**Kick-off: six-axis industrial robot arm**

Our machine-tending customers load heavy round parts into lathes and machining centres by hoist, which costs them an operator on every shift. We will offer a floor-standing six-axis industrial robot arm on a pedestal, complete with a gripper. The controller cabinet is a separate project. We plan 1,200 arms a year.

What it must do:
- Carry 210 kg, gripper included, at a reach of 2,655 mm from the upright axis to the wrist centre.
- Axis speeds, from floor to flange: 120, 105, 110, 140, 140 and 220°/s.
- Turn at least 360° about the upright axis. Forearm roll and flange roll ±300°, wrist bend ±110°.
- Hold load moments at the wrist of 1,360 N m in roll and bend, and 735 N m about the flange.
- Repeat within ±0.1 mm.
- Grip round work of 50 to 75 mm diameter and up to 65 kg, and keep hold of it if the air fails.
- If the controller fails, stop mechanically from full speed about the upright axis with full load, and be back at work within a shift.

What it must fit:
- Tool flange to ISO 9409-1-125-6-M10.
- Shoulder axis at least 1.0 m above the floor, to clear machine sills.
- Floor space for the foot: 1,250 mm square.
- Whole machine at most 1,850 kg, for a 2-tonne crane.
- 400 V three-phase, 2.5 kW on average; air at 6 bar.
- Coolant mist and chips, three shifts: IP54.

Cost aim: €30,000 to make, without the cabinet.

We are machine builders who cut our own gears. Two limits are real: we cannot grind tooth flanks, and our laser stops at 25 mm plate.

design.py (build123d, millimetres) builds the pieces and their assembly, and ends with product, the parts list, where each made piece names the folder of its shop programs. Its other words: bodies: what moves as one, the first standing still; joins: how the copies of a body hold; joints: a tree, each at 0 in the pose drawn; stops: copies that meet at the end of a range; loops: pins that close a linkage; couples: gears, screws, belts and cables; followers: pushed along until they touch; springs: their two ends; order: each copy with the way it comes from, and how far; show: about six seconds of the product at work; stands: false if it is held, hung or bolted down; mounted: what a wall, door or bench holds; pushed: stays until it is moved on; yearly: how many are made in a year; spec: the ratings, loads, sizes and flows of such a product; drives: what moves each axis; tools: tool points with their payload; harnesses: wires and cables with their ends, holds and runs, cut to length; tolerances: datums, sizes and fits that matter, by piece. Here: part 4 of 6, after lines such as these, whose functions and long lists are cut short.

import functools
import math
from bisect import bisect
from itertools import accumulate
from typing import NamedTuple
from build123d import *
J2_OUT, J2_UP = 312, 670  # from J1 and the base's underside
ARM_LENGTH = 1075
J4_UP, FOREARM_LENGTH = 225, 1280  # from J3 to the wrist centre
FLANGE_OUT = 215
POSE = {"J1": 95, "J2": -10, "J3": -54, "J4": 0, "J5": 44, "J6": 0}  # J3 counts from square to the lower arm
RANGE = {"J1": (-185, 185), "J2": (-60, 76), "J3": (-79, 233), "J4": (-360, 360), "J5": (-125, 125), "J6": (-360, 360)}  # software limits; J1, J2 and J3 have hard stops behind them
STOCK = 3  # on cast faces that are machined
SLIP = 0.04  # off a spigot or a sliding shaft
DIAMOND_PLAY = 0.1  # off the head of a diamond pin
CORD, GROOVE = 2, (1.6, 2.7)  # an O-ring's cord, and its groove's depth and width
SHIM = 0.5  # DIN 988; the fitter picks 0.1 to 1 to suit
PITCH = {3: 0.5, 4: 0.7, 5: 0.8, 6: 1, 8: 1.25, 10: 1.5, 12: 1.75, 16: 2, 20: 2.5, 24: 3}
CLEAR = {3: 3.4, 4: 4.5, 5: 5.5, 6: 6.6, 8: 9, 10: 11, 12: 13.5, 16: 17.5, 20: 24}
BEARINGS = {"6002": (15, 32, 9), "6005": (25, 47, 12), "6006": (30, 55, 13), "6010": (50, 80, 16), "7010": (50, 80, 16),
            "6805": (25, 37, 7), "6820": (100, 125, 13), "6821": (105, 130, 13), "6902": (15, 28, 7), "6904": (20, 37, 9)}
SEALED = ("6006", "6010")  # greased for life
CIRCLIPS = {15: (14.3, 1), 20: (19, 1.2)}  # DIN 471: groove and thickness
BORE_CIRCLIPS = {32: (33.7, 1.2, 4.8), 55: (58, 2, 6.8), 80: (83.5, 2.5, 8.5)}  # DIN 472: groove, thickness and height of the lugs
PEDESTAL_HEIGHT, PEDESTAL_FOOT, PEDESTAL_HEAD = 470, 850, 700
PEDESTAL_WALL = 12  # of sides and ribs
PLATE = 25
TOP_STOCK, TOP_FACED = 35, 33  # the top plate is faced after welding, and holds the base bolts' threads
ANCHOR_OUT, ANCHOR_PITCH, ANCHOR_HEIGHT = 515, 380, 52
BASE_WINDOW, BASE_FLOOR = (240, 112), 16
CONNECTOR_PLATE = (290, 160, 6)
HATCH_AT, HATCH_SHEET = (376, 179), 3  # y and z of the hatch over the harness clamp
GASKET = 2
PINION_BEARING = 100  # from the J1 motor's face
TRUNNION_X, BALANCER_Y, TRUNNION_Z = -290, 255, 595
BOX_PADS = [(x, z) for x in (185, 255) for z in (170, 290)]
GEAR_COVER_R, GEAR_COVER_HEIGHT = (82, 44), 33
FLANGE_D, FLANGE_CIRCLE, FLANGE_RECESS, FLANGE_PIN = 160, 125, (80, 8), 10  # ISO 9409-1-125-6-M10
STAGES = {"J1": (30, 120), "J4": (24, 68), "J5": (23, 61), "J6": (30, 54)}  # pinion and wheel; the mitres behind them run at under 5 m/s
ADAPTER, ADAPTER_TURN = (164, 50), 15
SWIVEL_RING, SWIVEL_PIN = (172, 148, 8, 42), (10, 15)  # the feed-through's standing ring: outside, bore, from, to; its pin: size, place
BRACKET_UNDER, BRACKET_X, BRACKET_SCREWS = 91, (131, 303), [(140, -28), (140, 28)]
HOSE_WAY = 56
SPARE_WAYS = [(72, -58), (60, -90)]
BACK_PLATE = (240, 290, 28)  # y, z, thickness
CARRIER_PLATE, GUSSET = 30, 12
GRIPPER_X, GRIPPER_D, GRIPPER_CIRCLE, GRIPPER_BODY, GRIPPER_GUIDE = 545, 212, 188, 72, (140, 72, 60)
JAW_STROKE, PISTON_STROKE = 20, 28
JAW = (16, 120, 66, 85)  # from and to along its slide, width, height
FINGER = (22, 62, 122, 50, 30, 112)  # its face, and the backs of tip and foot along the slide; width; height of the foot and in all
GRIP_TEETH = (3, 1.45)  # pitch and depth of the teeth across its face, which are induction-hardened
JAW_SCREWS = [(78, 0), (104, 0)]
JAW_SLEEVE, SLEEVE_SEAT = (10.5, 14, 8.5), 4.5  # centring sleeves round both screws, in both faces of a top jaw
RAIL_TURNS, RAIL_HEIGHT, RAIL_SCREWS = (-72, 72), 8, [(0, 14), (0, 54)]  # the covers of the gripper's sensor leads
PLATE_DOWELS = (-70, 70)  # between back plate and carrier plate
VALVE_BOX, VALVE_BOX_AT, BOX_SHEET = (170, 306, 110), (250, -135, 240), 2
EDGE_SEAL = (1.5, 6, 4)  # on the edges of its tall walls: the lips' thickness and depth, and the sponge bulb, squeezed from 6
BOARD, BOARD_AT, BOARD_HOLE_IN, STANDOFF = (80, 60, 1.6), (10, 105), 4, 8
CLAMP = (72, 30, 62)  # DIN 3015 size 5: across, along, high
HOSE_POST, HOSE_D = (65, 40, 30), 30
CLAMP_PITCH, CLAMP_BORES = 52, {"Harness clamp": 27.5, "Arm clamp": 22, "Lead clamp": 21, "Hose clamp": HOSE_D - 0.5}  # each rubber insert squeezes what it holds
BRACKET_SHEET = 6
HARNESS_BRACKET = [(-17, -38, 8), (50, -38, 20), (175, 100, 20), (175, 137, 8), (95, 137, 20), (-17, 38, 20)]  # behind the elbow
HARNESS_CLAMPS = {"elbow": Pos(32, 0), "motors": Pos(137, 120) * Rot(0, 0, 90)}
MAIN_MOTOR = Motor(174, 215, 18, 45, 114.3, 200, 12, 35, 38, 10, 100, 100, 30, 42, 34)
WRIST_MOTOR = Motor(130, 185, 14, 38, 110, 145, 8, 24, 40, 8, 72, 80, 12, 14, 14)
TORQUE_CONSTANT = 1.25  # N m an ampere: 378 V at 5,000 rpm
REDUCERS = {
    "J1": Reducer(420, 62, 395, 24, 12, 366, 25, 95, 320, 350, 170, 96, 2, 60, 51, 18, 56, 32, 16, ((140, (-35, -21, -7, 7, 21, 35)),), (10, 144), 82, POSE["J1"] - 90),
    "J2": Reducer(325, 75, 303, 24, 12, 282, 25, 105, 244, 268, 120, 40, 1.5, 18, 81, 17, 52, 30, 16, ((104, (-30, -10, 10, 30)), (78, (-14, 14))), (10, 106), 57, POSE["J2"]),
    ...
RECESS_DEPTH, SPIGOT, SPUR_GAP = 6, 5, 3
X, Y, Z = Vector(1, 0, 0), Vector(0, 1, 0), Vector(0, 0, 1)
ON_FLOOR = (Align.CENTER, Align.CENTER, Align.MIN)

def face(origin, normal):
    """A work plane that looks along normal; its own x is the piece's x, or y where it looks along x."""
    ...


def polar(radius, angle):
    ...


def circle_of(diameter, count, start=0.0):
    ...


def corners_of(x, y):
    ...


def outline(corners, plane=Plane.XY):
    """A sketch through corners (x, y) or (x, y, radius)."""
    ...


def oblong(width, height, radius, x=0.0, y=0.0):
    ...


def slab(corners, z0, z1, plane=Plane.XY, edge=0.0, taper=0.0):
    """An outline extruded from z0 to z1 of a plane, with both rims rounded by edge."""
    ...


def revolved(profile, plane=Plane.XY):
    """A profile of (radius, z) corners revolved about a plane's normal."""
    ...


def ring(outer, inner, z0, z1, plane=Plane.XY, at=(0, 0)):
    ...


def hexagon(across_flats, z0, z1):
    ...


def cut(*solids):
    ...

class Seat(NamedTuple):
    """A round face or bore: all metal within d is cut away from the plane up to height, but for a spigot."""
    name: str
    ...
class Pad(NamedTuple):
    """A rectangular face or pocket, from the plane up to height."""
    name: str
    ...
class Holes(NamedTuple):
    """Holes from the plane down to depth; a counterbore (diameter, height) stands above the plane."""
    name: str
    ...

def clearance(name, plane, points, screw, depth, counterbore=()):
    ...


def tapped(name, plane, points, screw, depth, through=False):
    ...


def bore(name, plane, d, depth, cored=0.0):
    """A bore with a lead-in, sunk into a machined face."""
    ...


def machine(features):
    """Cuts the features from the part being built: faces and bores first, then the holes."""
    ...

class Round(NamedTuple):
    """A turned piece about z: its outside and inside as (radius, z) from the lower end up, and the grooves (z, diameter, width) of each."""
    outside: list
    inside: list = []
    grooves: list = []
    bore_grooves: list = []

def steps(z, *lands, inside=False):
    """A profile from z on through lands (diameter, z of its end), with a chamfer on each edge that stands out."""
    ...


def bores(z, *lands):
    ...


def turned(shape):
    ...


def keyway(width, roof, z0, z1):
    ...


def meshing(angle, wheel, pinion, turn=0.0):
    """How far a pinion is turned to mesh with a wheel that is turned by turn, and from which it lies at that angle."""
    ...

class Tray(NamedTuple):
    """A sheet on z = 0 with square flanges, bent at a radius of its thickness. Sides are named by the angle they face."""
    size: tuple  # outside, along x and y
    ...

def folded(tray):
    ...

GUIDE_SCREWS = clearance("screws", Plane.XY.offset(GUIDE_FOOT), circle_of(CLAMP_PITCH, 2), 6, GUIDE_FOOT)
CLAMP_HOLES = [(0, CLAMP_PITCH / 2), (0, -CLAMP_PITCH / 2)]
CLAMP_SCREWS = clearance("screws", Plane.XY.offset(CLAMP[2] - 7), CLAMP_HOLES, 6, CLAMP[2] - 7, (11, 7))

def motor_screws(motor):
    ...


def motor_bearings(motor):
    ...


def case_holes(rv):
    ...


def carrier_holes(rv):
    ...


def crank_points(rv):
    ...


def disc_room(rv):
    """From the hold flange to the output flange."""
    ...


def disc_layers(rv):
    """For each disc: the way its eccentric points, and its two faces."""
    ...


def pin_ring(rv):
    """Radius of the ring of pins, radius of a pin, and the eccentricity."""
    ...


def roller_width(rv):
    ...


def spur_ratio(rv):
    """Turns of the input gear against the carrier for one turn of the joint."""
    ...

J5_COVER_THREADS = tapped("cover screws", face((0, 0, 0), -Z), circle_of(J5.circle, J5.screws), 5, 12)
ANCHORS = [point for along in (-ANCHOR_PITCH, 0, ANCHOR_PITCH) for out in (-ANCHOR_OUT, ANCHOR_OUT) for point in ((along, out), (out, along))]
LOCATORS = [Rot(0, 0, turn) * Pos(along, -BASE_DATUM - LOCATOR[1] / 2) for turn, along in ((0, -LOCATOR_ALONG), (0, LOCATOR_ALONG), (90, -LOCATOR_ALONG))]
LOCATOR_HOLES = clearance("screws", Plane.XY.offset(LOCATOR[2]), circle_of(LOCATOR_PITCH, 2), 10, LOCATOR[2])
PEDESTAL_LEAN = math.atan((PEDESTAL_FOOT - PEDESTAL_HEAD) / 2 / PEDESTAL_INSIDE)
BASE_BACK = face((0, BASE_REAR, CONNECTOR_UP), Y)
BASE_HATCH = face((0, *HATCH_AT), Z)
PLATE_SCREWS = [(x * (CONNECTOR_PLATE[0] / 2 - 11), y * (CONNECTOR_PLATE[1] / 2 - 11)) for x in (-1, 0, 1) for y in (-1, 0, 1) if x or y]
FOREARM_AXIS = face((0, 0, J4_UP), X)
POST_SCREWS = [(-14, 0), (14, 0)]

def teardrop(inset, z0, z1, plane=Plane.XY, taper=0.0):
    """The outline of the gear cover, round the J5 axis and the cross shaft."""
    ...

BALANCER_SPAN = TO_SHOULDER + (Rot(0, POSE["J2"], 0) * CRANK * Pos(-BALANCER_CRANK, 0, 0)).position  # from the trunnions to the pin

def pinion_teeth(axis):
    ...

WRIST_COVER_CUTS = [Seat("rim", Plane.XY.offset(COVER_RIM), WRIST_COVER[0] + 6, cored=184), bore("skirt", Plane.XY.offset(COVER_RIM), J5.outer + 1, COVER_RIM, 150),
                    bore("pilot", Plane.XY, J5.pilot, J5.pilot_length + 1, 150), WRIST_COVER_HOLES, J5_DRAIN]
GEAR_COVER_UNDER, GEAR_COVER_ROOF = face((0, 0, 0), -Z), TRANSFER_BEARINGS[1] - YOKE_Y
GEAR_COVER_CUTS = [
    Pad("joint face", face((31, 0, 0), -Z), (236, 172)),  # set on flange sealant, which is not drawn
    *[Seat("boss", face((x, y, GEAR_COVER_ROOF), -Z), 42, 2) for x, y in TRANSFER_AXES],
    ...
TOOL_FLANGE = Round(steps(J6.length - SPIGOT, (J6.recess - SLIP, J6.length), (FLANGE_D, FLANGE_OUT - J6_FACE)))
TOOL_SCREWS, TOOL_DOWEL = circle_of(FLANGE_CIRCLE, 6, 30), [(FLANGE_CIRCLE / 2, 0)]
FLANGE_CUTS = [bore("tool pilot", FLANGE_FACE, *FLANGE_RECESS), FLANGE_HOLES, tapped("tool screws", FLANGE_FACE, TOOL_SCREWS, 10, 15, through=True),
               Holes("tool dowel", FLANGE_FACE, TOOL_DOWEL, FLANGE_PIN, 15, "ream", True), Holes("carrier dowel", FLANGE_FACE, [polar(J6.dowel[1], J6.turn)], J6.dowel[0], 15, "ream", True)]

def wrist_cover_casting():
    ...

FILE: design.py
def make_wrist_cover():
    with BuildPart() as cover:
        add(wrist_cover_casting())
        machine(WRIST_COVER_CUTS)
    return cover.part


@functools.cache
def gear_cover_casting():
    with BuildPart() as cover:
        add(teardrop(0, -STOCK, GEAR_COVER_HEIGHT, taper=1.2))
        fillet(cover.edges().group_by(Axis.Z)[-1], 1)
        cut(teardrop(13.5, -STOCK, GEAR_COVER_ROOF - 1.5, taper=2))
    return cover.part


def make_gear_cover():
    with BuildPart() as cover:
        add(gear_cover_casting())
        machine(GEAR_COVER_CUTS)
    return cover.part


def make_tool_flange():
    with BuildPart() as flange:
        add(turned(TOOL_FLANGE))
        machine(FLANGE_CUTS)
    return flange.part


# ================================================================ the tool
TOOL_ADAPTER = Round(steps(-SPIGOT, (FLANGE_RECESS[0] - SLIP, 0), ADAPTER), bores(-SPIGOT, (60, ADAPTER[1] - FLANGE_RECESS[1]), (FLANGE_RECESS[0], ADAPTER[1])), [(14, ADAPTER[0] - 10, 18)])
ADAPTER_HOLES = clearance("screws", Plane.XY.offset(17), TOOL_SCREWS, 10, 17, (18, ADAPTER[1] - 17))
ADAPTER_DOWEL = Holes("dowel", face((0, 0, 0), -Z), TOOL_DOWEL, FLANGE_PIN, 11, "ream")
ADAPTER_CUTS = [ADAPTER_HOLES, tapped("back plate screws", Plane.XY.offset(ADAPTER[1]), circle_of(FLANGE_CIRCLE, 6, 30 - ADAPTER_TURN), 10, 20), ADAPTER_DOWEL,
                Holes("back plate dowel", Plane.XY.offset(ADAPTER[1]), [polar(FLANGE_CIRCLE / 2, -ADAPTER_TURN / 2)], FLANGE_PIN, 11, "ream")]
TOOL_BACK = FLANGE_OUT + 2 * ADAPTER[1]
TOOL_FRONT, TOOL_TOP, TOOL_HALF = TOOL_BACK + BACK_PLATE[2], BACK_PLATE[1] / 2, BACK_PLATE[0] / 2 - GUSSET
CARRIER_MIDDLE = TOOL_TOP - CARRIER_PLATE / 2
CARRIER_SCREWS, GUSSET_BACK_SCREWS, GUSSET_SCREWS = (-88, -52, 52, 88), (25, 95), [(394, CARRIER_MIDDLE), (489, CARRIER_MIDDLE)]
BACK_PLATE_OUTLINE, BACK_PLATE_REAR = oblong(*BACK_PLATE[:2], 3), Plane((0, 0, 0), x_dir=-X, z_dir=-Z)
BACK_PLATE_HOLES = [clearance("adapter screws", Plane.XY.offset(BACK_PLATE[2]), TOOL_SCREWS, 10, BACK_PLATE[2]),
                    clearance("carrier plate screws", BACK_PLATE_REAR, [(y, CARRIER_MIDDLE) for y in CARRIER_SCREWS], 10, BACK_PLATE[2]),
                    clearance("gusset screws", BACK_PLATE_REAR, [(side * (TOOL_HALF + GUSSET / 2), z) for side in (-1, 1) for z in GUSSET_BACK_SCREWS], 6, BACK_PLATE[2]),
                    Holes("adapter dowel", Plane.XY.offset(BACK_PLATE[2]), [polar(FLANGE_CIRCLE / 2, ADAPTER_TURN / 2)], FLANGE_PIN, BACK_PLATE[2], "ream", True),
                    Holes("carrier plate dowels", Plane.XY.offset(BACK_PLATE[2]), [(y, CARRIER_MIDDLE) for y in PLATE_DOWELS], FLANGE_PIN, 11, "ream"),
                    Holes("ways for further lines", Plane.XY.offset(BACK_PLATE[2]), SPARE_WAYS, 22, BACK_PLATE[2], through=True),
                    *[tapped("second gusset", face((side * BACK_PLATE[0] / 2, -GUSSET_BACK_SCREWS[1], BACK_PLATE[2] / 2), X * side), [(0, 0)], 8, 16) for side in (-1, 1)]]

BACK_PLATE_CUTS = [Seat("rear face", BACK_PLATE_REAR, 380, SPIGOT + 1, spigot=FLANGE_RECESS[0] - SLIP, mouth=SPIGOT), *BACK_PLATE_HOLES,
                   Seat("way for the hoses", face((0, 0, BACK_PLATE[2] + 0.3), -Z), HOSE_WAY, BACK_PLATE[2] + SPIGOT + 0.3)]
CARRIER_OUTLINE = [(TOOL_FRONT, -TOOL_HALF), (GRIPPER_X + TOOL_HALF, -TOOL_HALF, TOOL_HALF - 1), (GRIPPER_X + TOOL_HALF, TOOL_HALF, TOOL_HALF - 1), (TOOL_FRONT, TOOL_HALF)]
GRIPPER_SCREWS, GRIPPER_DOWELS = circle_of(GRIPPER_CIRCLE, 6, 30), circle_of(GRIPPER_CIRCLE, 2)
GRIPPER_HOLES = clearance("gripper screws", face((GRIPPER_X, 0, TOOL_TOP - 11), Z), GRIPPER_SCREWS, 10, CARRIER_PLATE - 11, (18, 11))
CARRIER_CUTS = [GRIPPER_HOLES, tapped("back plate screws", face((TOOL_FRONT, 0, CARRIER_MIDDLE), -X), [(y, 0) for y in CARRIER_SCREWS], 10, 24),
                Holes("back plate dowels", face((TOOL_FRONT, 0, CARRIER_MIDDLE), -X), [(y, 0) for y in PLATE_DOWELS], FLANGE_PIN, 12, "ream"),
                Holes("gripper dowels", face((GRIPPER_X, 0, TOOL_TOP - CARRIER_PLATE), -Z), GRIPPER_DOWELS, FLANGE_PIN, 11, "ream"),
                *[tapped("gusset screws", face((0, side * TOOL_HALF, CARRIER_MIDDLE), Y * side), [(x, 0) for x, _ in GUSSET_SCREWS], 8, 20) for side in (-1, 1)]]
GUSSET_OUTLINE = [(TOOL_FRONT, -5), (400, 38, 10), (435, 46, 10), (528, 115), (528, TOOL_TOP), (TOOL_FRONT, TOOL_TOP)]
GUSSET_HOLES = clearance("carrier plate screws", Plane.XY.offset(GUSSET), GUSSET_SCREWS, 8, GUSSET)
GUSSET_THREADS = tapped("back plate screws", face((TOOL_FRONT, 0, GUSSET / 2), -X), [(z, 0) for z in GUSSET_BACK_SCREWS], 6, 14)
GUSSET_CUTS = [GUSSET_HOLES, GUSSET_THREADS, Holes("tooling hole", Plane.XY.offset(GUSSET), [(462, CARRIER_MIDDLE)], 6, GUSSET, through=True)]
JAW_OUTLINE = [(JAW[0], -16), (JAW[0] + 10, -JAW[2] / 2), (JAW[1], -JAW[2] / 2), (JAW[1], JAW[2] / 2), (JAW[0] + 10, JAW[2] / 2), (JAW[0], 16)]
JAW_ENDS = [face((0, 0, 0), -Z), Plane.XY.offset(JAW[3])]
SLEEVE_SEATS = [[bore("sleeve pilot", face(end.origin + at, end.z_dir), JAW_SLEEVE[1], SLEEVE_SEAT) for at in JAW_SCREWS] for end in JAW_ENDS]
JAW_CUTS = [*[Pad("end", face(end.origin + X * (JAW[0] + JAW[1]) / 2, end.z_dir), (JAW[1] - JAW[0] + 12, JAW[2] + 12), 2) for end in JAW_ENDS], *SLEEVE_SEATS[0], *SLEEVE_SEATS[1],
            clearance("jaw screws", JAW_ENDS[1], JAW_SCREWS, 10, JAW[3])]
FINGER_HOLES = clearance("jaw screws", Plane.XY.offset(FINGER[4] - 11), JAW_SCREWS, 10, FINGER[4] - 11, (18, 11))
FINGER_CUTS = [Pad("foot", face(((FINGER[0] + FINGER[2]) / 2, 0, 0), -Z), (120, 60)), Pad("gripping face", face((FINGER[0], 0, FINGER[5] / 2), -X), (60, 130)), *SLEEVE_SEATS[0], FINGER_HOLES]
POST_HOLES = clearance("pad screws", Plane.XY.offset(19), POST_SCREWS, 8, 19, (15, HOSE_POST[2] - 19))
POST_CUTS = [POST_HOLES, tapped("guide screws", Plane.XY.offset(HOSE_POST[2]), GUIDE_SCREWS.points, 6, 14)]


def make_tool_adapter():
    with BuildPart() as adapter:
        add(turned(TOOL_ADAPTER))
        machine(ADAPTER_CUTS)
    return adapter.part


def make_tool_back_plate():
    with BuildPart() as plate:
        extrude(outline(BACK_PLATE_OUTLINE, Plane.XY.offset(-SPIGOT)), BACK_PLATE[2] + SPIGOT)
        machine(BACK_PLATE_CUTS)
    return plate.part


def make_tool_carrier_plate():
    with BuildPart() as plate:
        extrude(outline(CARRIER_OUTLINE, Plane.XY.offset(TOOL_TOP - CARRIER_PLATE)), CARRIER_PLATE)
        machine(CARRIER_CUTS)
    return plate.part


def make_tool_gusset():
    with BuildPart() as gusset:
        extrude(outline(GUSSET_OUTLINE), GUSSET)
        machine(GUSSET_CUTS)
    return gusset.part


def make_top_jaw():
    with BuildPart() as jaw:
        extrude(outline(JAW_OUTLINE), JAW[3])
        machine(JAW_CUTS)
    return jaw.part


def finger_casting():
    front, tip, heel, width, foot, high = FINGER
    return slab([(front - STOCK, -STOCK), (heel, -STOCK), (heel, foot, 3), (tip, foot, 5), (tip, high, 5), (front - STOCK, high)], -width / 2, width / 2, Plane.XZ)


def make_finger():
    front, _, _, width, _, high = FINGER
    pitch, deep = GRIP_TEETH
    gap = slab([(front - 0.02, -deep - 0.02), (front + deep, 0), (front - 0.02, deep + 0.02)], -width / 2 - 1, width / 2 + 1, Plane.XZ)
    with BuildPart() as finger:
        add(finger_casting())
        machine(FINGER_CUTS)
        cut(*[Pos(0, 0, z) * gap for z in range(pitch, high - 1, pitch)])
    return finger.part


def make_hose_post():
    with BuildPart() as post:
        Box(*HOSE_POST, align=ON_FLOOR)
        machine(POST_CUTS)
    return post.part


# the bought rotary feed-through lets J6 turn under the hose: z runs from the tool flange
TOOL_LINES = {"open": -17, "sensor": 0, "close": 17}
SWIVEL_THREADS = tapped("adapter screws", Plane.XY.offset(ADAPTER[1]), circle_of(FLANGE_CIRCLE, 6, 30 + ADAPTER_TURN), 10, 20)
SWIVEL_INLETS = {line: Vector(-100, 31, ADAPTER[1] / 2 + aside) for line, aside in TOOL_LINES.items()}
SWIVEL_OUTLETS = {line: Vector(aside, 0, ADAPTER[1] + 9) for line, aside in TOOL_LINES.items()}


def make_feed_through_rotor():
    _, bore, z0, z1 = SWIVEL_RING
    with BuildPart() as rotor:
        add(turned(Round(TOOL_ADAPTER.outside, grooves=[(z0, bore, z1 - z0)])))
        cut(ring(FLANGE_RECESS[0], 0, ADAPTER[1] - FLANGE_RECESS[1], ADAPTER[1]), ring(60, 0, -SPIGOT, 10))
        add([ring(14, 0, -17, 0, face(port, Z)) for port in SWIVEL_OUTLETS.values()])
        machine([ADAPTER_HOLES, ADAPTER_DOWEL, SWIVEL_THREADS, Holes("dowel", SWIVEL_THREADS.plane, [polar(FLANGE_CIRCLE / 2, ADAPTER_TURN)], FLANGE_PIN, 11, "ream")])
    return rotor.part


def make_feed_through_ring():
    outer, bore, z0, z1 = SWIVEL_RING
    with BuildPart() as standing:
        add(ring(outer, bore + 0.1, z0 + 0.1, z1 - 0.1))
        add(slab(oblong(30, 28, 3, -outer / 2 - 12), 0, ADAPTER[1]))
        add([ring(14, 0, -17, 0, face(port, Y)) for port in SWIVEL_INLETS.values()])
        add(ring(SWIVEL_PIN[0], 0, outer / 2 - 2, BRACKET_UNDER + 4.5, face((0, 0, SWIVEL_PIN[1]), Y)))
    return standing.part


# the bought gripper: z runs from its mounting face toward the jaws
GRIPPER_FACE = GRIPPER_BODY + GRIPPER_GUIDE[2]
GRIPPER_BORE, GRIPPER_PISTON = 160, (14, 34)
GRIPPER_PORTS = {line: Vector(-GRIPPER_D / 2 - 12, -y, 37) for line, y in TOOL_LINES.items()}


def jaw_guide(play, x0, x1):
    """The T section in which a base jaw slides."""
    wide, neck, z0, z1 = 24 + play, 15 + play, GRIPPER_FACE - 40 - play, GRIPPER_FACE - 20 + play
    return slab([(-wide, z0), (wide, z0), (wide, z1), (neck, z1), (neck, GRIPPER_FACE + 2), (-neck, GRIPPER_FACE + 2), (-neck, z1), (-wide, z1)], x0, x1, Plane.YZ)


def wedge_hook(play, z0, z1):
    """The slanted tongue by which the piston drives a jaw both ways."""
    middle, half = lambda z: 45 + (100 - z) * JAW_STROKE / PISTON_STROKE, 6 + play
    return slab([(middle(z0) - half, z0), (middle(z0) + half, z0), (middle(z1) + half, z1), (middle(z1) - half, z1)], -10 - play, 10 + play, Plane.XZ)


def make_gripper_body():
    reach, width, _ = GRIPPER_GUIDE
    with BuildPart() as gripper:
        add(revolved([(0, 0), (GRIPPER_D / 2, 0), (GRIPPER_D / 2, GRIPPER_BODY, 3), (78, GRIPPER_BODY), (78, GRIPPER_FACE), (0, GRIPPER_FACE)]))
        add([Rot(0, 0, turn) * slab([(0, -width / 2), (reach, -width / 2, 5), (reach, width / 2, 5), (0, width / 2)], GRIPPER_BODY - 4, GRIPPER_FACE) for turn in (0, 120, 240)])
        add([slab(oblong(32, 56, 3, -GRIPPER_D / 2 - 6), 2, 26), *[ring(14, 0, -12, 0, face(port, Z)) for port in GRIPPER_PORTS.values()]])  # the block of check valves
        seam = GRIPPER_FACE - 30  # of the guides' cover strips
        cut(*[Rot(0, 0, turn) * slab(oblong(80, 2, 0.5, reach - 30, side * width / 2), seam - 0.6, seam + 0.6) for turn in (0, 120, 240) for side in (-1, 1)])
        for turn in (0, 120, 240):
            cut(Rot(0, 0, turn) * jaw_guide(0.05, 16, reach), Rot(0, 0, turn) * keyway(21, 79, GRIPPER_PISTON[1], GRIPPER_FACE))
        cut(ring(GRIPPER_BORE, 0, GRIPPER_PISTON[0], GRIPPER_PISTON[1] + PISTON_STROKE), ring(60, 0, GRIPPER_PISTON[1], GRIPPER_FACE))
        cut(*[ring(10, 0, 0, 20, at=point) for point in GRIPPER_SCREWS], *[ring(FLANGE_PIN, 0, 0, 12, at=point) for point in GRIPPER_DOWELS])
        cut(*[Rot(0, 0, turn) * ring(4, 0, GRIPPER_D / 2 - 10, GRIPPER_D / 2 + 1, Plane.YZ, at) for turn in RAIL_TURNS for at in RAIL_SCREWS])
    return gripper.part


def make_gripper_sensor_rail():
    """It covers a sensor's lead, up the body and past the edge of the carrier plate."""
    r = GRIPPER_D / 2
    with BuildPart() as rail:
        add(slab([(r - 1, GRIPPER_BODY - 4), (r - 1, 2), (r + 3.5, 2), (r + 3.5, -CARRIER_PLATE), (r + RAIL_HEIGHT, -CARRIER_PLATE, 3), (r + RAIL_HEIGHT, GRIPPER_BODY - 4, 3)], -6, 6, Plane.XZ))
        cut(ring(GRIPPER_D, 0, 0, GRIPPER_BODY), *[ring(CLEAR[4], 0, 0, GRIPPER_D, Plane.YZ, at) for at in RAIL_SCREWS])
    return rail.part


def make_gripper_piston():
    z0, z1 = GRIPPER_PISTON
    with BuildPart() as piston:
        add([ring(GRIPPER_BORE - 0.1, 0, z0, z1), ring(58, 0, z1, z1 + PISTON_STROKE)])
        for turn in (0, 120, 240):
            add([Rot(0, 0, turn) * keyway(20, 78, z1, z1 + PISTON_STROKE), Rot(0, 0, turn) * wedge_hook(0, z1 + PISTON_STROKE, GRIPPER_FACE - PISTON_STROKE)])
    return piston.part


def make_gripper_base_jaw():
    with BuildPart() as jaw:
        add(jaw_guide(0, 20, JAW[1]))
        cut(wedge_hook(0.06, 80, GRIPPER_FACE + 4))
        cut(*[ring(10, 0, GRIPPER_FACE - 18, GRIPPER_FACE + 2, at=point) for point in JAW_SCREWS])
        cut(*[ring(JAW_SLEEVE[1], 0, GRIPPER_FACE + 2 - SLEEVE_SEAT, GRIPPER_FACE + 2, at=point) for point in JAW_SCREWS])
    return jaw.part


# ================================================================ valve box, connector plate and brackets
BOARD_HOLES = corners_of(BOARD[0] / 2 - BOARD_HOLE_IN, BOARD[1] / 2 - BOARD_HOLE_IN)
STANDOFFS = [(BOARD_AT[0] + x, BOARD_AT[1] + y) for x, y in BOARD_HOLES]
VALVE_AT, VALVE_SCREWS = (15, -15), [(-10, 36), (10, -36)]
VALVE_PORTS = {"P": Vector(0, 0, 36), "A": Vector(0, -20, 36), "B": Vector(0, 20, 36), "open": Vector(0, 62, 34), "close": Vector(0, -62, 34)}
BOX_SCREWS = [(x - VALVE_BOX_AT[0], z - VALVE_BOX_AT[2]) for x, z in BOX_PADS]
BOX_GLANDS, HOSE_GLAND = [(-100, 24), (-25, 24), (50, 24)], (70, 62)  # along the front and the rear wall, and out from the floor
CLINCH = {3: (4.2, 6.3, 1.5), 4: (5.4, 7.9, 2)}  # self-clinching nuts: hole, body, height
LID_SCREWS = [(-55, 14), (55, 14)]
BOX_CHASSIS = Tray(VALVE_BOX[:2], BOX_SHEET, {90: 24, 270: 24, 0: VALVE_BOX[2], 180: VALVE_BOX[2]},
                   [*[(*point, CLEAR[6]) for point in BOX_SCREWS], *[(*point, 4.2) for point in STANDOFFS], *[(VALVE_AT[0] + x, VALVE_AT[1] + y, CLINCH[3][0]) for x, y in VALVE_SCREWS]],
                   {0: [(*point, 20.3) for point in BOX_GLANDS], 180: [(*HOSE_GLAND, 40.3)], **{side: [(*point, CLINCH[4][0]) for point in LID_SCREWS] for side in (90, 270)}})
LID_TOP = VALVE_BOX[2] + EDGE_SEAL[2] + BOX_SHEET
BOX_LID = Tray((VALVE_BOX[0], VALVE_BOX[1] + 2 * BOX_SHEET), BOX_SHEET, {90: LID_TOP - 2, 270: LID_TOP - 2}, [], {side: [(x, LID_TOP - z, 5) for x, z in LID_SCREWS] for side in (90, 270)})
BRACKET_CLAMP, BRACKET_MIDDLE = Pos(266, 0) * Rot(0, 0, -60), sum(BRACKET_X) / 2
BRACKET_HOLES = [*[(*tuple((BRACKET_CLAMP * Pos(*at)).position)[:2], 6) for at in CLAMP_HOLES], *[(*at, CLEAR[6]) for at in BRACKET_SCREWS], (FLANGE_OUT + SWIVEL_PIN[1], 0, SWIVEL_PIN[0] + 0.4)]
HOSE_BRACKET = Tray((BRACKET_X[1] - BRACKET_X[0], 76), BRACKET_SHEET, {}, [(x - BRACKET_MIDDLE, y, d) for x, y, d in BRACKET_HOLES])  # also the feed-through's torque arm
SOCKETS, SOCKET_CUT, SOCKET_SCREWS = [(-88, 0), (-30, 0)], (36, 86), corners_of(16, 51.5)  # heavy-duty size 16B
BATTERY_AT, BATTERY_CUT, BATTERY_SCREWS = (74, 0), (78, 78), corners_of(30, 47)
AIR_INLET, EARTH_AT, SCREENS_AT = (12, 30), (12, -30), (-59, -30)


def make_valve_box():
    return folded(BOX_CHASSIS)


def make_valve_box_lid():
    return folded(BOX_LID)


def make_box_seal():
    (lip, depth, bulb), (wide, long, high) = EDGE_SEAL, VALVE_BOX
    arch = lambda y, z, foot: slab([(-y, foot), (y, foot), (y, z, BOX_SHEET), (-y, z, BOX_SHEET)], wide / 2 - 2 * BOX_SHEET, wide / 2 + lip, Plane.YZ)
    with BuildPart() as seal:
        add(arch(long / 2, high + bulb, 0))
        cut(arch(long / 2 - bulb - depth, high - depth, -1), folded(BOX_CHASSIS))
    return seal.part


def make_hose_bracket():
    return folded(HOSE_BRACKET)


HARNESS_THREADS = tapped("clamp screws", Plane.XY.offset(BRACKET_SHEET), [tuple((seat * Pos(*at)).position)[:2] for seat in HARNESS_CLAMPS.values() for at in CLAMP_HOLES], 6, BRACKET_SHEET, True)


def make_harness_bracket():
    with BuildPart() as bracket:
        with BuildSketch():
            add(outline(HARNESS_BRACKET))
            with Locations(*CLAMP_HOLES):
                Circle(CLEAR[8] / 2, mode=Mode.SUBTRACT)
        extrude(amount=BRACKET_SHEET)
        machine([HARNESS_THREADS])
    return bracket.part


def shifted(points, by):
    return [(by[0] + x, by[1] + y) for x, y in points]


CONNECTOR_THREADS = [tapped("socket screws", Plane.XY.offset(CONNECTOR_PLATE[2]), [point for at in SOCKETS for point in shifted(SOCKET_SCREWS, at)] + shifted(BATTERY_SCREWS, BATTERY_AT), 4, CONNECTOR_PLATE[2], True),
                     tapped("earth screw", Plane.XY.offset(CONNECTOR_PLATE[2]), [EARTH_AT, SCREENS_AT], 6, CONNECTOR_PLATE[2], True)]


def make_connector_plate():
    with BuildPart() as plate:
        with BuildSketch():
            RectangleRounded(*CONNECTOR_PLATE[:2], 8)
            with Locations(*SOCKETS):
                RectangleRounded(*SOCKET_CUT, 2, mode=Mode.SUBTRACT)
            with Locations(BATTERY_AT):
                RectangleRounded(*BATTERY_CUT, 6, mode=Mode.SUBTRACT)
            with Locations(AIR_INLET):
                Circle(8.2, mode=Mode.SUBTRACT)
            with Locations(*PLATE_SCREWS):
                Circle(CLEAR[6] / 2, mode=Mode.SUBTRACT)
        extrude(amount=CONNECTOR_PLATE[2])
        machine(CONNECTOR_THREADS)
    return plate.part


def make_base_hatch():
    with BuildPart() as hatch:
        with BuildSketch():
            RectangleRounded(*CONNECTOR_PLATE[:2], 8)
            with Locations(*PLATE_SCREWS):
                Circle(CLEAR[6] / 2, mode=Mode.SUBTRACT)
        extrude(amount=HATCH_SHEET)
    return hatch.part


GASKET_OUTLINE, GASKET_WINDOW = oblong(*CONNECTOR_PLATE[:2], 8), oblong(BASE_WINDOW[0] + 6, BASE_WINDOW[1] + 6, 15)


def make_base_gasket():
    with BuildPart() as gasket:
        with BuildSketch():
            add(outline(GASKET_OUTLINE))
            add(outline(GASKET_WINDOW), mode=Mode.SUBTRACT)
            with Locations(*PLATE_SCREWS):
                Circle(CLEAR[6] / 2, mode=Mode.SUBTRACT)
        extrude(amount=GASKET)
    return gasket.part


def make_terminal_board():
    with BuildPart() as board:
        with BuildSketch():
            Rectangle(*BOARD[:2])
            with Locations(*BOARD_HOLES):
                Circle(1.6, mode=Mode.SUBTRACT)
        extrude(amount=BOARD[2])
    return board.part


def make_base_socket():
    with BuildPart() as socket:
        add([slab(oblong(44, 113, 4), 0, 5), slab(oblong(42, 92, 5), 5, 28), slab(oblong(SOCKET_CUT[0] - 1, SOCKET_CUT[1] - 1, 2), -15, 0)])
        add([ring(7, 0, -25, 25, Plane.YZ, (y, 16)) for y in (-22, 22)])  # pins for the plug's lever
        cut(slab(oblong(*SOCKET_CUT, 3), 12, 28), *[ring(CLEAR[4], 0, 0, 5, at=point) for point in SOCKET_SCREWS])
    return socket.part


def make_battery_box():
    with BuildPart() as box:
        add([slab(oblong(88, 106, 6), 0, 5), slab(oblong(BATTERY_CUT[0] - 1, BATTERY_CUT[1] - 1, 6), -60, 0)])
        cut(*[ring(34.6, 0, -56.5, 5, at=point) for point in corners_of(18, 18)], *[ring(CLEAR[4], 0, 0, 5, at=point) for point in BATTERY_SCREWS])
        cut(*[ring(4, 0, -9, 5, at=(x, 0)) for x in (-33, 33)])
    return box.part


def make_battery_cover():
    with BuildPart() as cover:
        add(slab(oblong(84, 82, 8), 0, 5))
        cut(*[ring(CLEAR[4], 0, 0, 5, at=(x, 0)) for x in (-33, 33)])
    return cover.part


def make_backup_cell():  # IEC LR20
    return revolved([(0, 0), (16.8, 0), (16.8, 60), (4.5, 60), (4.5, 61.5), (0, 61.5)])


def make_gland(thread, across_flats, height, hole, wall=BOX_SHEET):
    """A gland, conduit fitting or air bulkhead, whose thread points down."""
    with BuildPart() as gland:
        add([hexagon(across_flats, 0, 5), revolved([(0, -wall - 7), (thread / 2, -wall - 7), (thread / 2, 4), (across_flats / 2 - 1, 4), (across_flats / 2 - 1, height, 3), (0, height)])])
        if hole:
            cut(ring(hole, 0, -wall - 7, height))
    return gland.part


def make_clinch_nut(d):
    hole, body, height = CLINCH[d]
    return revolved([(d / 2, -0.9), (hole / 2, -0.9), (hole / 2, 0), (body / 2, 0), (body / 2, height), (d / 2, height)])


def make_lock_nut(thread, across_flats):
    with BuildPart() as nut:
        add(hexagon(across_flats, 0, 4))
        cut(ring(thread, 0, 0, 4))
    return nut.part


def make_gripper_valve():
    with BuildPart() as valve:
        add([slab(oblong(30, 92, 2), 0, 20), *[slab(oblong(26, 32, 3, y=y), 8, 34) for y in (-60, 60)]])
        add([ring(14, 0, -17, 0, face(VALVE_PORTS[port], Z)) for port in "PAB"])
        cut(*[ring(CLEAR[3], 0, 0, 20, at=point) for point in VALVE_SCREWS])
    return valve.part


# ================================================================ where each copy goes, in the order of assembly
BASE = Pos(0, 0, PEDESTAL_HEIGHT)
TURRET = BASE * Rot(0, 0, POSE["J1"] - 90)
ARM = TURRET * Pos(J2_OUT, 0, J2_UP) * Rot(0, POSE["J2"], 0)
ELBOW = ARM * Pos(0, 0, ARM_LENGTH) * Rot(0, -POSE["J3"], 0)
FOREARM = ELBOW * FOREARM_AXIS.location
WRIST = ELBOW * Pos(FOREARM_LENGTH, 0, J4_UP)
HAND = WRIST * Rot(0, -POSE["J5"], 0)
BALANCER = TURRET * Plane((TRUNNION_X, BALANCER_Y, TRUNNION_Z), x_dir=Y.cross(BALANCER_SPAN), z_dir=BALANCER_SPAN).location
BOX = ELBOW * face(VALVE_BOX_AT, -Y).location
PANEL, HATCH = (BASE * plane.offset(0.8 * GASKET).location for plane in (BASE_BACK, BASE_HATCH))  # each squeezes its gasket by a fifth
GRIPPER = HAND * face((GRIPPER_X, 0, TOOL_TOP - CARRIER_PLATE), -Z).location
FLIP = Rot(180, 0, 0)
MOTOR_TURN = {"J2": 90, "J3": 180, "J4": 0, "J5": 180, "J6": 180}  # where the sockets look

YELLOW, GREY, BLACK = "#e8c820 paint", "#454442 paint", "#222426 paint"
IRON, GEAR_STEEL, ALLOY, MILD, ALUMINIUM = "ductile iron", "case-hardening steel 16MnCr5", "alloy steel 42CrMo4", "mild steel S235", "aluminium 6061-T6"
PIECES, PLACES, BODIES, JOINS, JOINTS, COUPLES, MOTORS, CLAMPS, CLAMP_STEPS = {}, {}, {"base": []}, [], [], [], {}, {}, []


def point(frame, *xyz):
    return [round(v, 4) for v in (frame * Pos(*xyz)).position]


def way(frame, direction):
    return [round(v, 7) for v in (frame * Pos(direction)).position - frame.position]


def place(name, on, *frames):
    """Enters copies of a piece on a body, and gives their names."""
    copies = [f"{name}-{len(PLACES.get(name, [])) + k + 1}" for k in range(len(frames))]
    PLACES.setdefault(name, []).extend(frames)
    BODIES.setdefault(on, []).extend(copies)
    return copies


def placed(name, piece):
    return [frame * piece for frame in PLACES[name]]


def thread(male, d, start, end, pitch=None):
    return {"male": male, "d": d, "pitch": pitch or PITCH[d], "from": list(start), "to": list(end)}


def made(name, material, finish, on, *frames, **more):
    PIECES[name] = {"folder": name.lower().replace(" ", "_"), "material": material, "finish": finish, **more}
    return place(name, on, *frames)


def bought(name, sold_as, on, *frames, **more):
    PIECES[name] = {"bought": sold_as, **more}
    return place(name, on, *frames)


def put(copies, frame=None, travel=0, direction=Z):
    """A step: the copies come in against a direction of the frame."""
    return {"put": copies, "from": way(frame, direction), "travel": travel} if travel else {"put": copies}


def singly(step):
    """A step for each copy: they stand round something, and come in from all sides."""
    return [step | {"put": [copy]} for copy in step["put"]]


def group(name, inner, frame, travel, direction=Z):
    return [{"group": name, "steps": inner}, put(["@" + name], frame, travel, direction)]


def join(copies, to, how="press"):
    JOINS.extend([copy, to[0], how] for copy in copies)
    return copies


def hinge(name, on, moves, frame, **more):
    JOINTS.append({"name": name, "type": "hinge", "on": on, "moves": moves, "at": point(frame, 0, 0, 0), "axis": way(frame, Z), **more})


def axis_joint(name, on, moves, frame):
    hinge(name, on, moves, frame, range=[end - POSE[name] for end in RANGE[name]])


def follower(name, on, frame, drive, ratio, between, orbits=False, **more):
    """A body that turns on a hinge of its own name, geared to another joint. One that only orbits is turned back as far as its crank goes on."""
    hinge(name, on, name, frame, **({"range": [ratio * (end - POSE[drive]) for end in RANGE[drive]]} if orbits else {}))
    COUPLES.append({"follows": name, "drive": drive, "ratio": ratio, "between": between, **more})


def screws(name, d, length, on, frame, points, finish="blackened steel"):
    copies = bought(name, f"ISO4762 M{d}x{length}" + " 12.9" * (finish == "blackened steel"), on, *[frame * Pos(*at) for at in points], finish=finish)
    return put(copies, frame, length + 5)


def screws_in(name, length, on, frame, holes, finish="blackened steel"):
    d = next(size for size, hole in CLEAR.items() if hole == holes.d)
    return screws(name, d, length, on, frame * holes.plane.location, holes.points, finish)


def dowel(d, on, frame, at, into):
    return put(join(bought(f"Dowel {d}", f"ISO2338 {d}x{2 * d}", on, frame * Pos(*at, -d)), into), frame, 2 * d)


def clocking_pin(d, on, frame, at, into):
    """The pin beside a pilot or a round dowel, in line with it along the frame's x axis."""
    return put(join(bought(f"Diamond pin {d}", f"diamond locating dowel pin {d} p6 x {2 * d}, head {d - DIAMOND_PLAY}, hardened and ground", on, frame * Pos(*at, -d), **steel(d**3 / 95)), into), frame, 2 * d)


def pinned(name, copies, frame):
    """A tool flange takes its pin on the bench, so that the press doesn't load the wrist's bearings."""
    return group(name, [put(copies), clocking_pin(FLANGE_PIN, "tool", frame, TOOL_DOWEL[0], copies)], frame, 20)


def steel(grams, finish="steel"):
    return {"material": "steel", "finish": finish, "grams": round(grams, 1)}


def bearing(size, frame, outer_on, housing, inner_on, shaft, balls_on=None, unit=None):
    inside, outside, width = BEARINGS[size]
    kind = f"angular contact ball bearing {size}, one of a back-to-back pair with light preload" if size[0] == "7" else f"deep groove ball bearing {size}" + " 2RS" * (size in SEALED)
    sold_as, grams = unit or f"{kind}, {inside} x {outside} x {width}", 0.0042 * width * (outside**2 - inside**2)
    return (join(bought(f"Bearing {size} outer ring", sold_as, outer_on, frame, **steel(0.52 * grams)), housing)  # a push fit in H7 against a shoulder where it stands still
            + bought(f"Bearing {size} balls", sold_as, balls_on or outer_on, frame, **steel(0.15 * grams))
            + join(bought(f"Bearing {size} inner ring", sold_as, inner_on, frame, **steel(0.33 * grams)), shaft))


def lip_seal(name, sizes, on, frame, housing, direction=Z):
    """A seal whose back lies on the frame, and whose lip faces the grease above it."""
    return put(join(bought(name, "rotary shaft seal {} x {} x {}, type A, fkm".format(*sizes), on, frame, material="rubber FKM", finish="black rubber", grams=sizes[0] * 0.4), housing), frame, 40, direction)


def shim(inner, outer, on, frame, travel):
    return put(bought(f"Shim {outer}", f"shim ring {inner} x {outer} x {SHIM}, steel, DIN 988", on, frame, **steel(0.003 * (outer**2 - inner**2))), frame, travel)


def bore_circlip(d, on, frame, housing, travel):
    sold_as = f"bore circlip DIN 472 {d} x {BORE_CIRCLIPS[d][1]}"
    return put(join(bought(f"Bore circlip {d}", sold_as, on, frame, material="spring steel", finish="blackened steel", grams=round(d * d / 280, 1), flexible=True), housing, "snap"), frame, travel)


def o_ring(name, inner, cord, on, frame, direction=Z):
    return put(bought(name, f"ORING {inner:g}x{cord}", on, frame, material="rubber NBR", finish="black rubber"), frame, 30, direction)


def spigot_ring(on, frame, shape, direction):
    z, inner, width = shape.grooves[0]
    return o_ring("Spigot O ring", inner, CORD, on, frame * Pos(0, 0, z + width / 2), direction)


def key(spec, on, frame, shaft):
    size = f"{spec.width}x{spec.height}x{spec.length}"
    seat = frame * Plane((spec.floor, 0, spec.z), x_dir=Z, z_dir=X).location
    return put(join(bought(f"Key {size}", f"parallel key DIN6885 {size}, steel C45", on, seat, **steel(0.0073 * spec.width * spec.height * spec.length)), shaft), seat, 10)


def circlip(d, on, frame, shaft):
    return put(join(bought(f"Circlip {d}", f"shaft circlip DIN 471 {d} x {CIRCLIPS[d][1]}", on, frame, material="spring steel", finish="blackened steel", grams=d / 20, flexible=True), shaft, "snap"), frame, 6)


def screw_plug(name, on, seat, d):
    return put(bought(name, f"screw plug M{d} with sealing ring, steel, hexagon socket {d // 2}", on, seat, **steel(d**3 / 150, "blackened steel"), threads=[thread(True, d, (0, 0, -0.8 * d), (0, 0, 0))]), seat, max(d, 15))


def grease(on, frame, port):
    seat = frame * port.plane.location * Pos(*port.points[0])
    if port.d == 6:
        return put(bought("Grease nipple", "straight cone-head grease nipple M6, zinc-plated", on, seat, **steel(3, "zinc steel"), threads=[thread(True, 6, (0, 0, -5.5), (0, 0, 0))]), seat, 15)
    return screw_plug(f"Grease plug M{port.d}", on, seat, port.d)


def clamp(name, on, frame, kind="Harness clamp", travel=70):
    """A clamp, whose two halves are screwed shut once the harness lies in it."""
    copies = bought(kind, f"hose clamp DIN 3015 size 5, with a rubber insert for {CLAMP_BORES[kind]} mm", on, frame, material="PP", finish="black plastic", grams=80)
    CLAMP_STEPS.append(screws_in("Clamp screw", 65, on, frame, CLAMP_SCREWS) | {"travel": travel})
    CLAMPS[name] = {"by": copies[0], "at": point(frame, 0, 0, CLAMP[2] / 2), "along": way(frame, X)}
    return [put(copies, frame, 30)]


def motor(axis, on, frame, shaft, cages=()):
    """The parts of a servo motor: its housing stands in one frame and its rotor in the other."""
    kind, spec = ("Main", MAIN_MOTOR) if axis < "J4" else ("Wrist", WRIST_MOTOR)
    sold_as = f"AC servo motor {spec.side} mm, {spec.torque} N m, 5000 rpm, 400 V, {spec.torque / TORQUE_CONSTANT:g} A, with shaft seal, {spec.brake} N m spring brake and absolute encoder"
    part = lambda name, body, material, finish, share, **more: bought(f"{kind} motor {name}", sold_as, body, frame if body == on else shaft, material=material, finish=finish, grams=round(1000 * share * spec.kilograms), **more)
    rotor = part("rotor", f"{axis} rotor", "steel", "steel", 0.28, threads=[thread(False, 8, (0, 0, spec.shaft_length), (0, 0, spec.shaft_length - 22))])
    fixed = (part("stator", on, "steel and copper", "copper", 0.41) + part("housing", on, "aluminium", "black paint", 0.2) + part("cap", on, "PBT", "#c0282d plastic", 0.01)
             + part("brake", on, "steel", "blackened steel", 0.075) + part("encoder", on, "aluminium", "aluminium", 0.015))
    MOTORS[axis] = {"by": [fixed[0], rotor[0]], "housing": fixed[1], "cap": fixed[2], "frame": frame, "spec": spec}
    balls = [bought(f"{kind} motor bearing", sold_as, body, frame * Pos(0, 0, z), **steel(1.3 * spec.shaft))[0] for z, body in zip(motor_bearings(spec), [*cages, on, on])]
    balls += bought(f"{kind} encoder bearing", sold_as, [*cages, on, on, on][2], frame * Pos(0, 0, -spec.length - 10), **steel(2))
    seal = bought(f"{kind} motor O ring", sold_as, on, frame * Pos(0, 0, 2.35), material="rubber NBR", finish="black rubber", grams=1.4)
    return rotor + fixed + balls + seal


def motor_bolts(axis, on):
    spec = MOTORS[axis]["spec"]
    return screws_in(f"Motor screw M{spec.screw}", {12: 35, 8: 25}[spec.screw], on, MOTORS[axis]["frame"], motor_screws(spec))


def carried(axis, seat):
    """The frame of a reducer's carrier, from that of its case."""
    return seat * Rot(0, 0, REDUCERS[axis].turn)


def reducer(axis, seat, case_on, carrier_on):
    """The parts of a reducer but its input gear."""
    rv, frame = REDUCERS[axis], carried(axis, seat)
    part = lambda name, on, share, *frames, finish="steel", **more: bought(f"{axis} reducer {name}", reducer_name(axis), on, *frames, **{**steel(1000 * share * rv.kilograms, finish), **more})
    low, high = disc_room(rv)
    threads = [thread(False, rv.out_screw, (*at, rv.length), (*at, rv.length - 2.2 * rv.out_screw)) for at in carrier_holes(rv) if axis != "J5"]
    case = part("case", case_on, 0.26, seat, finish=YELLOW if axis == "J2" else "blackened steel",
                threads=[thread(False, J5_COVER_THREADS.d, (*at, 0), (*at, J5_COVER_THREADS.depth)) for at in J5_COVER_THREADS.points if axis == "J5"])
    parts = part("carrier", carrier_on, 0.41, frame, threads=threads, finish="blackened steel" if axis == "J2" else "steel") + case
    output = parts[axis in ("J1", "J3", "J5")]  # there the case turns
    parts += part("main bearing", case_on, 0.015, frame * Pos(0, 0, low - roller_width(rv)), frame * Pos(0, 0, high))
    parts += part("seal", case_on, 0.003, frame * Pos(0, 0, rv.length - 5) * FLIP, material="rubber FKM", finish="#5a3428 rubber")
    parts += part("O ring", case_on, 0.0002, frame * Pos(0, 0, -5.65), material="rubber NBR", finish="black rubber")
    parts += part("face O ring", carrier_on, 0.0001, frame * Pos(0, 0, rv.length - GROOVE[0] + CORD / 2), material="rubber NBR", finish="black rubber")
    cranks = [part("crankshaft", f"{axis} crank {k + 1}", 0.04 if axis in ("J2", "J3") else 0.025, frame * Pos(*at))[0] for k, at in enumerate(crank_points(rv))]
    for k, (letter, at) in enumerate(zip("BAA", crank_points(rv))):
        follower(f"{axis} crank {k + 1}", carrier_on, frame * Pos(*at), f"{axis} disc {letter}", -1, [cranks[k], f"{axis} reducer disc {letter}-1"], unit=True)
    for k, (letter, (side, z0, z1)) in enumerate(zip("AB", disc_layers(rv))):
        middle = frame * Pos(side * pin_ring(rv)[2], 0, 0)
        parts += part(f"disc {letter}", f"{axis} disc {letter}", 0.088, middle)
        follower(f"{axis} disc {letter}", f"{axis} crank {k + 1}", middle * Pos(*crank_points(rv)[k], (z0 + z1) / 2), axis, rv.pins, [parts[-1], output], orbits=True, unit=True)
    return parts + cranks


def reducer_name(axis):
    rv = REDUCERS[axis]
    return f"two-stage cycloidal reducer {rv.outer} mm, ratio {spur_ratio(rv) + 1:.0f}, with main bearings"


def input_gear(axis, on, seat, grams):
    return bought(f"{axis} reducer input gear", reducer_name(axis), on, carried(axis, seat), **steel(grams))


def case_bolts(axis, length, on, frame):
    rv = REDUCERS[axis]
    return screws(f"{axis} case screw", rv.screw, length, on, frame * Pos(0, 0, rv.flange), case_holes(rv))


def carrier_pin(axis, on, frame, parts):
    """It is pressed in on the bench, while the carrier stands on three posts between its spur gears."""
    rv = REDUCERS[axis]
    return clocking_pin(rv.dowel[0], on, carried(axis, frame) * Pos(0, 0, rv.length), (rv.dowel[1], 0), parts)

SHARES = {"J5": {"J5 rotor with J4": "J4"}, "J6": {"J6 rotor with J4": "J4", "J6 rotor with J5": "J6 shaft with J5"}}


def geared_motor(axis, on, seat, wheel, wheel_at, wheel_joint, length):
    """A motor that takes its pinion on the bench and then goes into mesh."""
    rotor, (pinion_count, wheel_count), end = f"{axis} rotor", STAGES[axis], pinion_teeth(axis)[1]
    beside = (wheel_at.inverse() * seat).position
    frame = wheel_at * Pos(beside) * Rot(0, 0, meshing(math.degrees(math.atan2(beside.Y, beside.X)), wheel_count, pinion_count))
    unit, pinion = motor(axis, on, seat, frame, SHARES.get(axis, {})), made(f"{axis} pinion", GEAR_STEEL, "steel", rotor, frame)
    size = 44 if axis == "J1" else 34
    washer = bought(f"Pinion washer {size}", f"shaft end washer 9 x {size} x 3, steel", rotor, frame * Pos(0, 0, end), **steel(size * size / 56))
    chain = {**SHARES.get(axis, {}), rotor: wheel_joint}
    for under, (body, driver) in zip([on, *chain], chain.items()):
        follower(body, under, frame, driver, -wheel_count / pinion_count, pinion + wheel)
    fitted = [put(pinion, frame, 50)]
    if axis == "J1":  # its long pinion has a bearing beside the teeth, which floats in the turret
        fitted = group("J1 pinion", [put(pinion), put(bearing("6010", frame * Pos(0, 0, PINION_BEARING), on, ["Turret-1"], rotor, pinion), frame, 120, -Z)], frame, 50)
    bench = [put(unit), *fitted, put(washer, frame, 10), screws(f"{axis} pinion screw with thread lock", 8, length, rotor, frame, [(0, 0, end + 3)])]
    return [*group(f"{axis} motor", bench, frame, end + 30, -Z), motor_bolts(axis, on)]


def pedestal_steps():
    world, turns = Location(), [Rot(0, 0, turn) for turn in (0, 90, 180, 270)]
    lean = Pos(0, -PEDESTAL_FOOT / 2, PLATE + PEDESTAL_WALL * math.sin(PEDESTAL_LEAN)) * Rot(90 - math.degrees(PEDESTAL_LEAN), 0, 0) * Pos(0, 0, -PEDESTAL_WALL)
    floor, top = made("Floor plate", MILD, BLACK, "base", world), made("Top plate", MILD, BLACK, "base", Pos(0, 0, PEDESTAL_HEIGHT - TOP_FACED))
    ribs = made("Pedestal rib", MILD, BLACK, "base", *[turn * Pos(0, PEDESTAL_WALL / 2, PLATE) * Rot(90, 0, 0) for turn in turns])
    sides = made("Pedestal side", MILD, BLACK, "base", *[turn * lean for turn in turns])
    join(ribs + sides, floor, "weld"), join(ribs + sides, top, "weld")  # MIG fillet welds
    JOINS.extend([side, sides[k - 1], "weld"] for k, side in enumerate(sides))
    blocks = [step for block in LOCATORS for step in (put(made("Locating block", MILD, "blackened steel", "base", BASE * block), world, 30), screws_in("Block screw", 40, "base", BASE * block, LOCATOR_HOLES))]
    studs = bought("Floor anchor", "bonded anchor rod M20, the part above the floor", "base", *[Pos(*at) for at in ANCHORS], **steel(170, "zinc steel"), threads=[thread(True, 20, (0, 0, 0), (0, 0, ANCHOR_HEIGHT))])
    return [put(floor), put(ribs, world, 50), put(top, world, 50), *[put([side], turn, 60, -Y) for side, turn in zip(sides, turns)], *blocks, put(studs, world, 60),
            put(bought("Anchor washer", "ISO7089 M20", "base", *[Pos(*at, PLATE) for at in ANCHORS]), world, 60),
            put(bought("Anchor nut", "ISO4032 M20", "base", *[Pos(*at, PLATE + 3) for at in ANCHORS]), world, 60)]
